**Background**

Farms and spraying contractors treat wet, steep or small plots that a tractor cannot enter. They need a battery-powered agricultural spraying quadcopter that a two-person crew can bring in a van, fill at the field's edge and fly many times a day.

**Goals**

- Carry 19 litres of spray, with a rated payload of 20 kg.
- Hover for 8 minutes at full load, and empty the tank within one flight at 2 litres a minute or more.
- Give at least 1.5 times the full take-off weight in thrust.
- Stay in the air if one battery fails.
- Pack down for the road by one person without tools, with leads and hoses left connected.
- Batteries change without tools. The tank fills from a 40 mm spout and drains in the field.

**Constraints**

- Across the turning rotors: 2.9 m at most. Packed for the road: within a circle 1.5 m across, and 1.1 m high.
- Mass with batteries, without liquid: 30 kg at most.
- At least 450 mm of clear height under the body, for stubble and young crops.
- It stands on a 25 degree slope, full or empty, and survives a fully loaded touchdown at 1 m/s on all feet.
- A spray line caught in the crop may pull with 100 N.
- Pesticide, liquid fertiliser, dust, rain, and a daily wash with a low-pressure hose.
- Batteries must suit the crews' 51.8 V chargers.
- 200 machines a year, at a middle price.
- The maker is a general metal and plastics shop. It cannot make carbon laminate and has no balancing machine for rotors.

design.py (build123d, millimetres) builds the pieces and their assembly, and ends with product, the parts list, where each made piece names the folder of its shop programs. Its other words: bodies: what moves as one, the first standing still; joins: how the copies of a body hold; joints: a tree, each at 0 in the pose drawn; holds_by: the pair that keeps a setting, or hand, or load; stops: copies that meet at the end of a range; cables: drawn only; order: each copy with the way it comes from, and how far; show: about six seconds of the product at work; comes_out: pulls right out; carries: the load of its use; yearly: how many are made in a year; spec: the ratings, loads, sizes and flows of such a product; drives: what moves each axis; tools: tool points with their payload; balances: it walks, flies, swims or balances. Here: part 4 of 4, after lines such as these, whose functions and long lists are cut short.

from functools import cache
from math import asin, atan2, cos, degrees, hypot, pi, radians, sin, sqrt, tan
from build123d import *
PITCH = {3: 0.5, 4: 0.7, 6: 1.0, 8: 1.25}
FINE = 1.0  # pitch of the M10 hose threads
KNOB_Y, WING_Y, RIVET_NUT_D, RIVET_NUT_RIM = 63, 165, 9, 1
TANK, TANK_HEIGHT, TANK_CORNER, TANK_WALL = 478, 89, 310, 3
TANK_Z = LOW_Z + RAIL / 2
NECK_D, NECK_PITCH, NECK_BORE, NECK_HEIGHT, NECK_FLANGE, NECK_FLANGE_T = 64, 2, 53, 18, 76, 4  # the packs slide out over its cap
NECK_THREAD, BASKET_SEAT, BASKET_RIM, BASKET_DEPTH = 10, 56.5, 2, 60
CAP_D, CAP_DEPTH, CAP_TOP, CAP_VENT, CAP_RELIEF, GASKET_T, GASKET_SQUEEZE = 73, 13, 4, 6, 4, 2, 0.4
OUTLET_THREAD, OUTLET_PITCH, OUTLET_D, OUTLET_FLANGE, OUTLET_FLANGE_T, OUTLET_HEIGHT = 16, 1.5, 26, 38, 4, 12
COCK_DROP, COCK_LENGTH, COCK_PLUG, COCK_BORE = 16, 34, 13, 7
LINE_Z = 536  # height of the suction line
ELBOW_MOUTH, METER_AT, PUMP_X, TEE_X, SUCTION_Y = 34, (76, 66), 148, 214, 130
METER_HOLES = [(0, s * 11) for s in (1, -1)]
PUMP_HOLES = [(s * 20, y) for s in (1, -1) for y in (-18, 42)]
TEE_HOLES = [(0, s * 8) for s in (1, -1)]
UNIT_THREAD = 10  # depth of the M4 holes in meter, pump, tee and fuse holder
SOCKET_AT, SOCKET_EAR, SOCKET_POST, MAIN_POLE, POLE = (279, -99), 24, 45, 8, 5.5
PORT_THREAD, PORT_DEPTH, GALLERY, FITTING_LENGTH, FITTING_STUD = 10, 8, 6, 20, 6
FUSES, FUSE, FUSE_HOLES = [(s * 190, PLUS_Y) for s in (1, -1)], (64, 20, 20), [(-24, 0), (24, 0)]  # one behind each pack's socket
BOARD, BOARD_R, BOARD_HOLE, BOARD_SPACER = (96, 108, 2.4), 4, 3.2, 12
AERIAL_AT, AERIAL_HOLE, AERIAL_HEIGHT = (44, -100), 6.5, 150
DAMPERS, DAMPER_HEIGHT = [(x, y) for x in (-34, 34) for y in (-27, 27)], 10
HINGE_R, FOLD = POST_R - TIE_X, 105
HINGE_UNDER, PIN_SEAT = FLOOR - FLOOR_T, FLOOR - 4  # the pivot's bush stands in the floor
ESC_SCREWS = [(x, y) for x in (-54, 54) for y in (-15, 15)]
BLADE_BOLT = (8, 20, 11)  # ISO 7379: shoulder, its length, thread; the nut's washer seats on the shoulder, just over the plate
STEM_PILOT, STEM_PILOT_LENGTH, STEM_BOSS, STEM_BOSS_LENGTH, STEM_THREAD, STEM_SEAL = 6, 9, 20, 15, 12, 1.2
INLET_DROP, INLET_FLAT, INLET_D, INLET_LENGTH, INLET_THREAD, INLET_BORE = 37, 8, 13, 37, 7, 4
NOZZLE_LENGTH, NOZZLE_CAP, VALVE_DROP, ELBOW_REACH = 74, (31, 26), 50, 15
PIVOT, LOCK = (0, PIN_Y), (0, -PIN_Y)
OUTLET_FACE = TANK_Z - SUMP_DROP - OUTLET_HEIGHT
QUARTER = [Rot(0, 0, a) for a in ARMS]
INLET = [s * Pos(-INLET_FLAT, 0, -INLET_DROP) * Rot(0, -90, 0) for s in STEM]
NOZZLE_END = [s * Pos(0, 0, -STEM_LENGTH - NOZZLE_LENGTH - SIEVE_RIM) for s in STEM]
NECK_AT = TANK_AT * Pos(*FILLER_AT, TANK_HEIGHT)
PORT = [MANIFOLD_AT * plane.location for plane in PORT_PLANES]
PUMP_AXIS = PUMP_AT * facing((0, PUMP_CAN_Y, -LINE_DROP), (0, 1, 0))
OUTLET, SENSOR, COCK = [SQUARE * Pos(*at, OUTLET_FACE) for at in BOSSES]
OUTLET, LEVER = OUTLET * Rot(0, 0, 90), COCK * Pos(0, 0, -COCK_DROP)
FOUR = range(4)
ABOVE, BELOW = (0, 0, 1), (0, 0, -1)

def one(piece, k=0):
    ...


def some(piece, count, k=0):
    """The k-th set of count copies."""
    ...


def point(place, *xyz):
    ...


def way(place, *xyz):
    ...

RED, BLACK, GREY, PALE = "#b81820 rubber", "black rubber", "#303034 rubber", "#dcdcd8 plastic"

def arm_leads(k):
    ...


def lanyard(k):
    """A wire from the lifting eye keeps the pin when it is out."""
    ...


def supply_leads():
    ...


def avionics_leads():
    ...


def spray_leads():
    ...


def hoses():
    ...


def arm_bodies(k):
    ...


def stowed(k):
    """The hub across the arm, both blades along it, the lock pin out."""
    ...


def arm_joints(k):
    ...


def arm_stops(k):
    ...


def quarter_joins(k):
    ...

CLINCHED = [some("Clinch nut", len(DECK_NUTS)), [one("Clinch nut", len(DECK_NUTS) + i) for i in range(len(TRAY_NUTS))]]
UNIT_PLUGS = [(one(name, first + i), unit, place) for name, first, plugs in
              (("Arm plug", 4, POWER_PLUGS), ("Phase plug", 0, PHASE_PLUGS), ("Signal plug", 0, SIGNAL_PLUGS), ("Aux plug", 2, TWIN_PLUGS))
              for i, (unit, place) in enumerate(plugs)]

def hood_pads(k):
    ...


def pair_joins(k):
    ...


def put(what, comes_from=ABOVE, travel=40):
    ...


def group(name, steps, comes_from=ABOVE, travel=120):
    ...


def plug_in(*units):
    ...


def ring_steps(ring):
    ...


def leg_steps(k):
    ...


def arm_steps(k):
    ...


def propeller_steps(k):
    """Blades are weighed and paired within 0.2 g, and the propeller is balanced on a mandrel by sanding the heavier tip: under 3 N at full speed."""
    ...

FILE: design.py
def order():
    tank = [put("Tank-1"), put("Filler neck-1"), put(some("Outlet boss", 3), BELOW), put("Strainer elbow-1", BELOW, 60), put("Level sensor-1", BELOW),
            put(["Drain cock-1", "Drain lever-1"], BELOW), *[put(one("Corner pad", k), way(QUARTER[k], 1, 0, 0), 10) for k in FOUR]]
    pump = [put("Carrier-1"), put(["Pump-1", "Pump rotor-1"], BELOW), put(["Flow meter-1", "Tee-1"], BELOW), put(some("Pump screw", 8))]
    nose = [put("Nose plate-1"), put("Manifold-1"), put(some("Manifold screw", 2), BELOW),
            *[put(name, way(port, 0, 0, 1), 12) for name, port in zip([*some("Branch fitting", 3), "Feed fitting-1"], PORT)]]
    board = [put("Power board-1"), put(some("Main socket", 2) + some("Arm socket", 4) + some("Aux socket", 2)), put(some("Arm fuse", 4), BELOW)]
    deck = [put("Deck-1"), put(CLINCHED[0] + some("Lead hanger", 2), BELOW), put(some("Right guide", 2) + some("Left guide", 2)), put(some("Guide screw", 8), BELOW),
            put([*some("Board spacer", 4), *some("Socket spacer", 4), "Cover gasket-1"]), put(some("Main fuse", 2) + some("Twin clip", 2) + some("Lead clip", 2)),
            put(some("Fuse screw", 4), BELOW), *group("board", board), put("Board cover-1"), put(some("Board screw", 4)), put(some("Deck post", 4)),
            put(some("Post screw", 4), BELOW), put(some("Pack socket", 2)), put(some("Socket screw", 4)), put(some("Main plug", 2))]
    tray = [put("Tray-1"), put(CLINCHED[1], BELOW), put(some("Cable bush", 2, 4) + some("Damper", 4)), put("Pilot plate-1"), put(some("Damper screw", 4)),
            put(["Flight controller-1", "Receiver-1", "Power module-1", "Compass stand-1", "Aerial-1"]), put(["Post screw-9", "Aerial nut-1"], BELOW), put("Compass-1")]
    hooded = [[put(one("Pack hood", k)), put(one("Hood grommet", k)), {"put": [one("Pack handle", k)], "in_place": "threaded"},
               put(hood_pads(k), BELOW, 100), put(one("Battery pack", k), BELOW, 100)] for k in (0, 1)]
    packs = [step for k, steps in enumerate(hooded, 1) for step in group(f"pack {k}", steps, (0, 1, 0), 220)]
    carrier = group("carrier", pump, BELOW)
    cap = group("cap", [put("Filler cap-1"), put("Cap gasket-1", BELOW), put("Vent valve-1")], ABOVE, 40)
    return [*ring_steps("Bottom"), put(some("Bottom rail screw", 8) + some("Rivet nut", 4), BELOW), *group("tank", tank, ABOVE, 220),
            *group("top ring", [*ring_steps("Top"), put(some("Tank pad", 4) + some("Corner post", 4), BELOW)]),
            *group("deck", deck), *group("nose", nose), put(some("Top rail screw", 8)),
            *[step for k in FOUR for step in leg_steps(k)], *carrier, put(some("Carrier knob", 2) + some("Carrier bolt", 2), BELOW),
            *plug_in("Pump-1", "Flow meter-1", "Level sensor-1"),
            *[step for k in FOUR for step in arm_steps(k)], put(some("Arm plug", 4) + some("Aux plug", 2)), *group("tray", tray), put(some("Post screw", 4, 1)),
            *plug_in("Flight controller-1", "Receiver-1", "Power module-1"), put("Dome-1", ABOVE, 170), put(some("Dome screw", 4), ABOVE, 10),
            put("Filler basket-1", ABOVE, 80), *cap, *packs,
            {"put": some("Pack strap", 2), "in_place": "threaded"}, put(some("Pack plug", 2)), *[step for k in FOUR for step in propeller_steps(k)]]


def show():
    rest = {name: value for k in FOUR for name, value in stowed(k).items()}
    def only(kind):
        return {name: value for name, value in rest.items() if name.startswith(kind)}
    spin = {name: value + (1440 if k % 2 else -1800) for k, (name, value) in enumerate(only("rotor").items())}
    return [{"move": {**spin, "pump": 2160}, "seconds": 3.5, "steady": True}, {"move": only("ball"), "seconds": 0.2},
            {"move": {**only("blade"), **only("lock")}, "seconds": 1.2},
            {"move": {f"fold {k + 1}": FOLD for k in FOUR}, "seconds": 1.5}]


# ---------------------------------------------------------------- the product
def thread(male, d, pitch, start, end):
    return {"male": male, "d": d, "pitch": pitch, "from": list(start), "to": list(end)}


def upright(male, d, pitch, start, end, places=((0, 0),)):
    return [thread(male, d, pitch, (x, y, start), (x, y, end)) for x, y in places]


def made(material, finish, *names):
    return {name: {"folder": name.lower().replace(" ", "_"), "material": material, "finish": finish} for name in names}


def unit(name, material, finish, grams, threads=None, **more):
    return {"bought": name, "material": material, "finish": finish, "grams": grams, **({"threads": threads} if threads else {}), **more}


def standard(name, *pieces):
    plated = {"finish": "zinc steel"} if name.startswith(("ISO7380", "ISO4762")) else {}
    return {piece: {"bought": name, **plated} for piece in pieces}


BAR, PLATE, ACETAL = "aluminium 6061-T6", "aluminium 5052-H32", "acetal (POM)"
ANODISED, BRIGHT, DARK, YELLOW = "black anodised", "aluminium", "black plastic", "#d9a520 plastic"
SPRAY_BAR, BYPASS_BAR, FULL_THRUST = 3, 5, 200
PUMP = "diaphragm pump with brushless motor and controller 51.8 V 60 W, 5 L/min, bypass at 5 bar"
LOCK_PIN = "ball lock pin 10 x 55 with button and lanyard"
DRAIN_COCK = "plug cock M16 x 1.5 with sealed thread and hose tail 12"
MOTOR_KIT = "frameless outrunner motor 106 x 16, 36N42P, 100 rpm/V, 51.8 V 3700 W"

pieces = {
    **made(BAR, ANODISED, "Bottom rail", "Top rail", "Bottom corner", "Top corner", "Deck post", "Arm tube", "Root sleeve", "Motor base",
           "Motor bell", "Hub yoke", "Nozzle stem", "Inlet pipe", "Compass stand"),
    **made("aluminium 7075-T6", ANODISED, "Leg spigot", "Leg"),
    **made(BAR, BRIGHT, "Corner post", "Hinge base", "Hinge cap", "Knuckle", "Hub plate"),
    **made("aluminium 6063-T6", ANODISED, "Motor saddle", "Motor clamp"),
    **made(PLATE, ANODISED, "Carrier", "Deck", "Nose plate", "Pack hood", "Tray", "Pilot plate"),
    **made(PLATE, BRIGHT, "Lifting eye"),
    **made("HDPE", "#e4e4e0 plastic", "Tank", "Filler neck", "Outlet boss"),
    **made(ACETAL, DARK, "Filler cap", "Manifold"),
    **made("ASA", DARK, "Tube plug"),
    **made("aluminium A380", "black paint", "Pod box"),
    **made("PA6-GF30", DARK, "Pod cover"),
    **made("PPS-GF40", "#4a4a4e plastic", "Blade CW", "Blade CCW"),
    **made("PA12", DARK, "Right guide", "Left guide"),
    **made("PETG", "clear", "Board cover"),
    **made("ASA", "#e01a20 plastic", "Dome"),
    **made("rubber EPDM", "#c01424 rubber", "Foot"),
    **made("rubber EPDM", BLACK, "Cap gasket", "Cover gasket", "Corner pad", "Lead grip"),
    **made("foam", BLACK, "Tank pad", "Pack pad", "Side pad"),
    **made("phosphor bronze", "bronze", "Pivot bush", "Blade bush"),
    **made("stainless steel 303", "stainless steel", "Motor shaft"),
    **made("FR4", "green plastic", "Power board"),
    **standard("CLINCH M3", "Clinch nut"), **standard("ISO7380 M3x6", "Damper screw", "Dome screw"), **standard("ISO7380 M3x8", "Socket screw", "Stem screw"),
    **standard("ISO7380 M3x16", "Board screw"), **standard("ISO7380 M4x6", "Knuckle screw"),
    **standard("ISO7380 M4x10", "Bottom rail screw", "Post screw", "Pump screw", "Fuse screw"),
    **standard("ISO7380 M4x12", "Top rail screw", "Manifold screw"), **standard("ISO7380 M4x30", "Hub screw"),
    **standard("ISO7380 M4x35", "Leg screw"), **standard("ISO7380 M6x12", "Carrier bolt"),
    **standard("ISO10511 M4", "Leg nut"), **standard("ISO10511 M6", "Blade nut"), **standard("ISO4762 M3x8", "Controller screw"),
    **standard("ISO4762 M4x12", "Motor screw"), **standard("ISO4762 M4x20", "Clamp screw"), **standard("ISO4762 M6x80", "Hinge bolt"),
    **standard("ISO4762 M8x55", "Pivot bolt"), **standard("ISO4762 M8x120", "Tie bolt"),
    **standard("ISO2338 4x12", "Leg dowel", "Cap dowel"), **standard("TAPPING 2.9x9.5", "Pod screw", "Guide screw"),
    **standard("ISO7089 M6", "Nut washer"), **standard("ISO7089 M8", "Head washer", "Pivot washer"),
    **standard("BEARING 6902", "Bearing outer ring", "Bearing inner ring"), **standard("ORING 6x1.5", "Nozzle seal"),
    "Blade screw": unit("shoulder screw ISO 7379 8 x 20, M6", "alloy steel 42CrMo4", "zinc steel", 14.5, upright(True, 6, 1, -BLADE_BOLT[1], -sum(BLADE_BOLT[1:]))),
    "Blade washer": unit("thrust washer 8.2 x 22 x 0.8", "PA6", "white plastic", 0.3),
    "Blade spring": unit("disc spring DIN 2093 C 16 x 8.2 x 0.4, 0.9 free, 0.7 as fitted, 107 N", "stainless spring steel 301", "stainless steel", 0.47),
    "Disc spring": unit("disc spring 23 x 12.2 x 1.5, 2 free, 1.65 as fitted", "spring steel", "zinc steel", 3.5),
    "Lock pin": unit(LOCK_PIN, "stainless steel 420", "stainless steel", 50), "Lock ball": unit(LOCK_PIN, "stainless steel 420", "stainless steel", 0.2),
    "Stator": unit(MOTOR_KIT, "copper", "copper", 420),
    "Magnet ring": unit(MOTOR_KIT, "steel C45", "steel", 195),
    "Wave washer": unit("bearing preload wave washer 15 x 19, 1.8 free, 1 as fitted", "spring steel", "steel", 0.3),
    "Shim": unit("shim ring 15 x 19 x 1", "spring steel", "steel", 0.8),
    "Circlip": unit("circlip DIN 471 15 x 1", "spring steel", "blackened steel", 0.7, flexible=True),
    "Speed controller": unit("potted brushless speed controller 51.8 V 120 A with base plate and keyed sockets, limited to 84 A", BAR, ANODISED, 125,
                             upright(False, 3, 0.5, 0, 8, ESC_SCREWS)),
    "Battery pack": unit("lithium polymer battery pack 14S 51.8 V 11 Ah 25C with protection and thermistor", "PC", "#3c8fd0 plastic", 3250),
    "Pack handle": unit("webbing 20 x 270, sewn to a loop", "fabric", "black fabric", 5),
    "Pack strap": unit("hook-and-loop battery strap 25 x 600 with buckle", "fabric", "black fabric", 18),
    "Pack socket": unit("anti-spark panel socket 2 poles 200 A", "PA6", YELLOW, 30), "Pack plug": unit("anti-spark plug 2 poles 200 A", "PA6", YELLOW, 30),
    "Main socket": unit("keyed board socket 2 poles 200 A", "PA6", YELLOW, 18), "Main plug": unit("keyed plug 2 poles 200 A", "PA6", YELLOW, 18),
    "Phase plug": unit("keyed plug 3 poles 90 A", "PA6", YELLOW, 8), "Signal plug": unit("keyed and sealed signal plug 6 poles", "PA6", DARK, 0.8),
    "Arm socket": unit("XT90 board socket 90 A", "PA6", YELLOW, 7), "Arm plug": unit("XT90 plug 90 A", "PA6", YELLOW, 7),
    "Aux socket": unit("XT30 board socket 15 A", "PA6", YELLOW, 1), "Aux plug": unit("XT30 plug 15 A", "PA6", YELLOW, 1),
    "Flight controller": unit("flight controller 5 V 3 W with inertial unit and barometer", "ABS", "grey plastic", 75),
    "Receiver": unit("radio receiver 5 V 0.5 W", "ABS", DARK, 14),
    "Power module": unit("power module 51.8 V to 5 V 3 A with voltage sensing", "ABS", DARK, 28),
    "Compass": unit("satellite receiver with compass 5 V 0.5 W", "ABS", DARK, 30),
    "Aerial": unit("whip aerial with bulkhead thread", "TPE", DARK, 16, upright(True, AERIAL_HOLE, 0.7, 0, -9)),
    "Aerial nut": unit("bulkhead nut for the aerial", "brass C360", "brass", 0.6, upright(False, AERIAL_HOLE, 0.7, 0, 2.5)),
    "Damper": unit("vibration mount 10 x 10, M3 stud and thread", "rubber", BLACK, 2, upright(True, 3, 0.5, 0, -4) + upright(False, 3, 0.5, DAMPER_HEIGHT, DAMPER_HEIGHT - 6)),
    "Cable bush": unit("rubber cable bush for a 26 hole", "rubber", BLACK, 1.2), "Knuckle bush": unit("smooth cable bush for a 26 hole", "PA6", DARK, 0.8),
    "Hood grommet": unit("rubber grommet for a slot 20 x 32", "rubber", BLACK, 1),
    "Lead clip": unit("stand-off cable clip 62 high, M3 stud", "PA6", DARK, 3, upright(True, 3, 0.5, 0, -5)),
    "Lead hanger": unit("self-adhesive cable clip", "PA6", DARK, 1.5),
    "Twin clip": unit("cable clip for two of 8.5, M3 stud", "PA6", DARK, 2.5, upright(True, 3, 0.5, 0, -5)),
    "Main fuse": unit("bolt-down fuse 175 A 70 V in a holder with cover", "PBT-GF30", DARK, 45, upright(False, 4, 0.7, 0, UNIT_THREAD, FUSE_HOLES)),
    "Arm fuse": unit("fuse 100 A 70 V with solder tags, to break 5 kA", "PBT-GF30", DARK, 8),
    "Vent valve": unit("two-way vent valve for a 6 hole, opens at 5 mbar inward and 20 mbar outward", "silicone", BLACK, 0.4),
    **{name: unit(f"hexagon spacer M3 x {length}, stud and thread", BAR, ANODISED, round(length * 0.07, 1),
                  upright(True, 3, 0.5, 0, -5) + upright(False, 3, 0.5, length, length - 7)) for name, length in (("Board spacer", BOARD_SPACER), ("Socket spacer", SOCKET_POST))},
    "Rivet nut": unit("blind rivet nut M6", PLATE, BRIGHT, 1.4, upright(False, 6, 1, -RIVET_NUT_RIM, 12)),
    "Carrier knob": unit("fluted knob 31 with stud M6 x 14 and locking patch", "PA6", DARK, 20, upright(True, 6, 1, 0, -14)),
    "Pump": unit(PUMP, "PA6-GF30", DARK, 310, upright(False, 4, 0.7, 0, -UNIT_THREAD, PUMP_HOLES)), "Pump rotor": unit(PUMP, BAR, ANODISED, 80),
    "Flow meter": unit("turbine flow meter 5 V, 12 mm push-in ends", ACETAL, "white plastic", 38, upright(False, 4, 0.7, 0, -UNIT_THREAD, METER_HOLES)),
    "Level sensor": unit("optical level sensor 5 V, M16 x 1.5, sealed thread", "PPSU", DARK, 10, upright(True, OUTLET_THREAD, OUTLET_PITCH, 0, 11)),
    "Tee": unit("push-in reducing tee 12-12-8 with foot", ACETAL, DARK, 22, upright(False, 4, 0.7, 0, -UNIT_THREAD, TEE_HOLES)),
    "Strainer elbow": unit("swivel push-in elbow 12 - M16 x 1.5 with 50-mesh strainer, sealed thread", "PP", DARK, 15, upright(True, OUTLET_THREAD, OUTLET_PITCH, 0, 11)),
    "Drain cock": unit(DRAIN_COCK, "PP", DARK, 12, upright(True, OUTLET_THREAD, OUTLET_PITCH, 0, 11)), "Drain lever": unit(DRAIN_COCK, "PP", DARK, 4),
    "Filler basket": unit("filler basket strainer 56 x 60, 50 mesh", "PP", "white plastic", 11),
    "Tip strainer": unit("nozzle tip strainer, 100 mesh", "PP", "#12905c plastic", 1.5),
    "Feed fitting": unit("push-in fitting 12 - M10 x 1, sealed thread", ACETAL, DARK, 8, upright(True, PORT_THREAD, FINE, 0, -FITTING_STUD)),
    "Branch fitting": unit("push-in fitting 8 - M10 x 1, sealed thread", ACETAL, DARK, 5, upright(True, PORT_THREAD, FINE, 0, -FITTING_STUD)),
    "Nozzle fitting": unit("push-in fitting 8 - M6, sealed thread", "stainless steel 316", "stainless steel", 12, upright(True, 6, 1, 0, -FITTING_STUD)),
    "Nozzle elbow": unit("push-in elbow 8 - M6, sealed thread", "stainless steel 316", "stainless steel", 16, upright(True, 6, 1, 0, -FITTING_STUD)),
    "Nozzle body": unit("spray nozzle body M10 x 1 with diaphragm check valve", ACETAL, DARK, 36,
                        upright(False, PORT_THREAD, FINE, 0, -STEM_THREAD - 1) + upright(True, 16, 1.5, 12 - NOZZLE_LENGTH, -NOZZLE_LENGTH)),
    "Nozzle cap": unit("spray nozzle cap M16 x 1.5 with gasket", ACETAL, "#12905c plastic", 12, upright(False, 16, 1.5, 9, -3)),
    "Nozzle tip": unit("flat fan spray tip 110-015, 0.57 L/min at 2.76 bar", ACETAL, "#12905c plastic", 3),
}
pieces["Filler neck"]["threads"] = upright(True, NECK_D, NECK_PITCH, NECK_HEIGHT, NECK_HEIGHT - NECK_THREAD)
pieces["Filler cap"]["threads"] = upright(False, NECK_D, NECK_PITCH, -CAP_DEPTH, -CAP_RELIEF)
pieces["Hinge base"]["threads"] = upright(False, 8, PITCH[8], PIN_SEAT, HINGE_UNDER, [PIVOT])
pieces["Inlet pipe"]["threads"] = upright(True, PORT_THREAD, FINE, -INLET_THREAD, -1.5)
pieces["Nozzle stem"]["threads"] = [thread(False, PORT_THREAD, FINE, (-INLET_FLAT, 0, -INLET_DROP), (INLET_THREAD + 2 - INLET_FLAT, 0, -INLET_DROP))]

product = {
    "name": "Agricultural spraying quadcopter, 19 litres",
    "yearly": 200,
    "pieces": pieces,
    "bodies": {"frame": ["Deck-1"], **{name: parts for k in FOUR for name, parts in arm_bodies(k).items()}, "pump rotor": ["Pump rotor-1"],
               "filler cap": ["Filler cap-1", "Cap gasket-1", "Vent valve-1"], "drain lever": ["Drain lever-1"]},
    "joins": [*[join for k in FOUR for join in quarter_joins(k)], *[join for k in (0, 1) for join in pair_joins(k)],
              ["Filler neck-1", "Tank-1", "weld"], *[[boss, "Tank-1", "weld"] for boss in some("Outlet boss", 3)],  # spin welds
              *[[plug, unit, "press"] for plug, unit, _ in UNIT_PLUGS],  # their sprung contacts grip
              ["Flight controller-1", "Pilot plate-1", "glue"], ["Receiver-1", "Tray-1", "glue"],  # foam tape
              ["Power module-1", "Tray-1", "glue"], ["Compass-1", "Compass stand-1", "glue"],  # foam tape
              ["Vent valve-1", "Filler cap-1", "snap"], ["Filler basket-1", "Filler neck-1", "rests"], ["Cover gasket-1", "Deck-1", "glue"]],
    "joints": [*[joint for k in FOUR for joint in arm_joints(k)],
               {"name": "pump", "type": "hinge", "on": "frame", "moves": "pump rotor", "at": point(PUMP_AXIS, 0, 0, 0), "axis": way(PUMP_AXIS, 0, 0, 1)},
               {"name": "drain", "type": "hinge", "on": "frame", "moves": "drain lever", "at": point(LEVER, 0, 0, 0), "axis": way(LEVER, 0, -1, 0),
                "range": [0, 90], "holds_by": ["Drain lever-1", "Drain cock-1"]},
               # The thread lets go after 6.5 turns and the cap is then lifted
               {"name": "filler", "type": "screw", "on": "frame", "moves": "filler cap", "at": point(NECK_AT, 0, 0, NECK_HEIGHT), "axis": ABOVE,
                "pitch": NECK_PITCH, "range": [0, 360 * CAP_DEPTH / NECK_PITCH], "comes_out": True}],
    "stops": [stop for k in FOUR for stop in arm_stops(k)],
    # 100 rpm a volt is 0.095 N m an ampere: 55 A rated and 84 A peak. A propeller lifts 115 N at 3000 rpm and 4.6 N m, 200 N at 3950 rpm and 8 N m.
    # That takes 39.5 V and 3.8 V lost in winding and controller; packs and leads lose 5.2 V, so it is reached down to 48.5 V, or 3.46 V a cell.
    "drives": [*[{"joint": f"rotor {k + 1}", "by": [one("Stator", k), one("Magnet ring", k)], "rated": 5.2, "peak": 8, "speed": 23700} for k in FOUR],
               {"joint": "pump", "by": ["Pump-1", "Pump rotor-1"], "rated": 0.13, "peak": 0.25, "speed": 21000}],
    "tools": [{"on": "Tank-1", "at": [0, 0, TANK_Z + TANK_HEIGHT / 2], "payload_kg": 20}],
    "balances": True,
    # 51.8 V, 128 A in hover, 153 A rated, 336 A at most: two 14S packs side by side, at like charge, give half each, so 64, 77 and 168 A.
    # Each has its own 200 A anti-spark plug (the isolator), 175 A fuse and 6 AWG leads to J1 or J2; either alone keeps the machine in hover.
    # 51.8 V, 32 A each, 84 A for seconds: J3 to J6, each fused at 100 A, over 10 AWG leads and XT90 plugs to the four speed controllers; three phase leads from each to its stator.
    # 51.8 V, 1.2 A: J7, fused at 5 A, over a twin lead to the pump. 51.8 V, 0.2 A: J8, fused at 2 A, over a twin lead to the power module.
    # 5 V, 3 A: power module to flight controller, and from there over signal leads to receiver, compass, flow meter and level sensor.
    # Signal leads set each speed controller and the pump; a coaxial lead joins receiver and aerial.
    # No brakes or encoders. The radio's stop switch disarms rotors and pump through the signal leads.
    "cables": [*[cable for k in FOUR for cable in (*arm_leads(k), lanyard(k))], *supply_leads(), *avionics_leads(), *spray_leads(), *hoses()],
    "order": order(),
    "show": show(),
    "carries": [{"on": ["Tank-1"], "newtons": 196}],
    "spec": {"grams": 23800,  # an estimate: 17.3 kg dry and 6.5 kg of batteries
             "volts": 51.8, "watts": 6600, "run_hours": 0.14,
             "flows": [  # tank to suction hose, the drain, manifold to a branch, nozzle inlet to tip; hoses join them
                 {"of": "water", "bar": 0, "in": point(NECK_AT, 0, 0, NECK_HEIGHT - 2), "out": point(OUTLET, ELBOW_MOUTH - 2, 0, LINE_Z - OUTLET_FACE), "bore": 3.5},
                 {"of": "water", "bar": 0, "in": point(COCK, 0, 0, 9), "out": point(COCK, 0, 0, 2 - COCK_LENGTH), "open": {"drain": 90}, "shut": {"drain": 0}, "bore": 6},
                 {"of": "water", "bar": SPRAY_BAR, "in": point(PORT[3], 0, 0, FITTING_LENGTH - 2), "out": point(PORT[0], 0, 0, FITTING_LENGTH - 2), "bore": 5},
                 {"of": "water", "bar": SPRAY_BAR, "in": point(INLET[0], 0, 0, INLET_LENGTH + FITTING_LENGTH - 2), "out": point(NOZZLE_END[0], 0, 0, -15), "bore": 2}],
             "loads": [{"on": "Motor base-1", "newtons": FULL_THRUST, "way": ABOVE}, {"in": "Manifold-1", "bar": BYPASS_BAR}]},
}
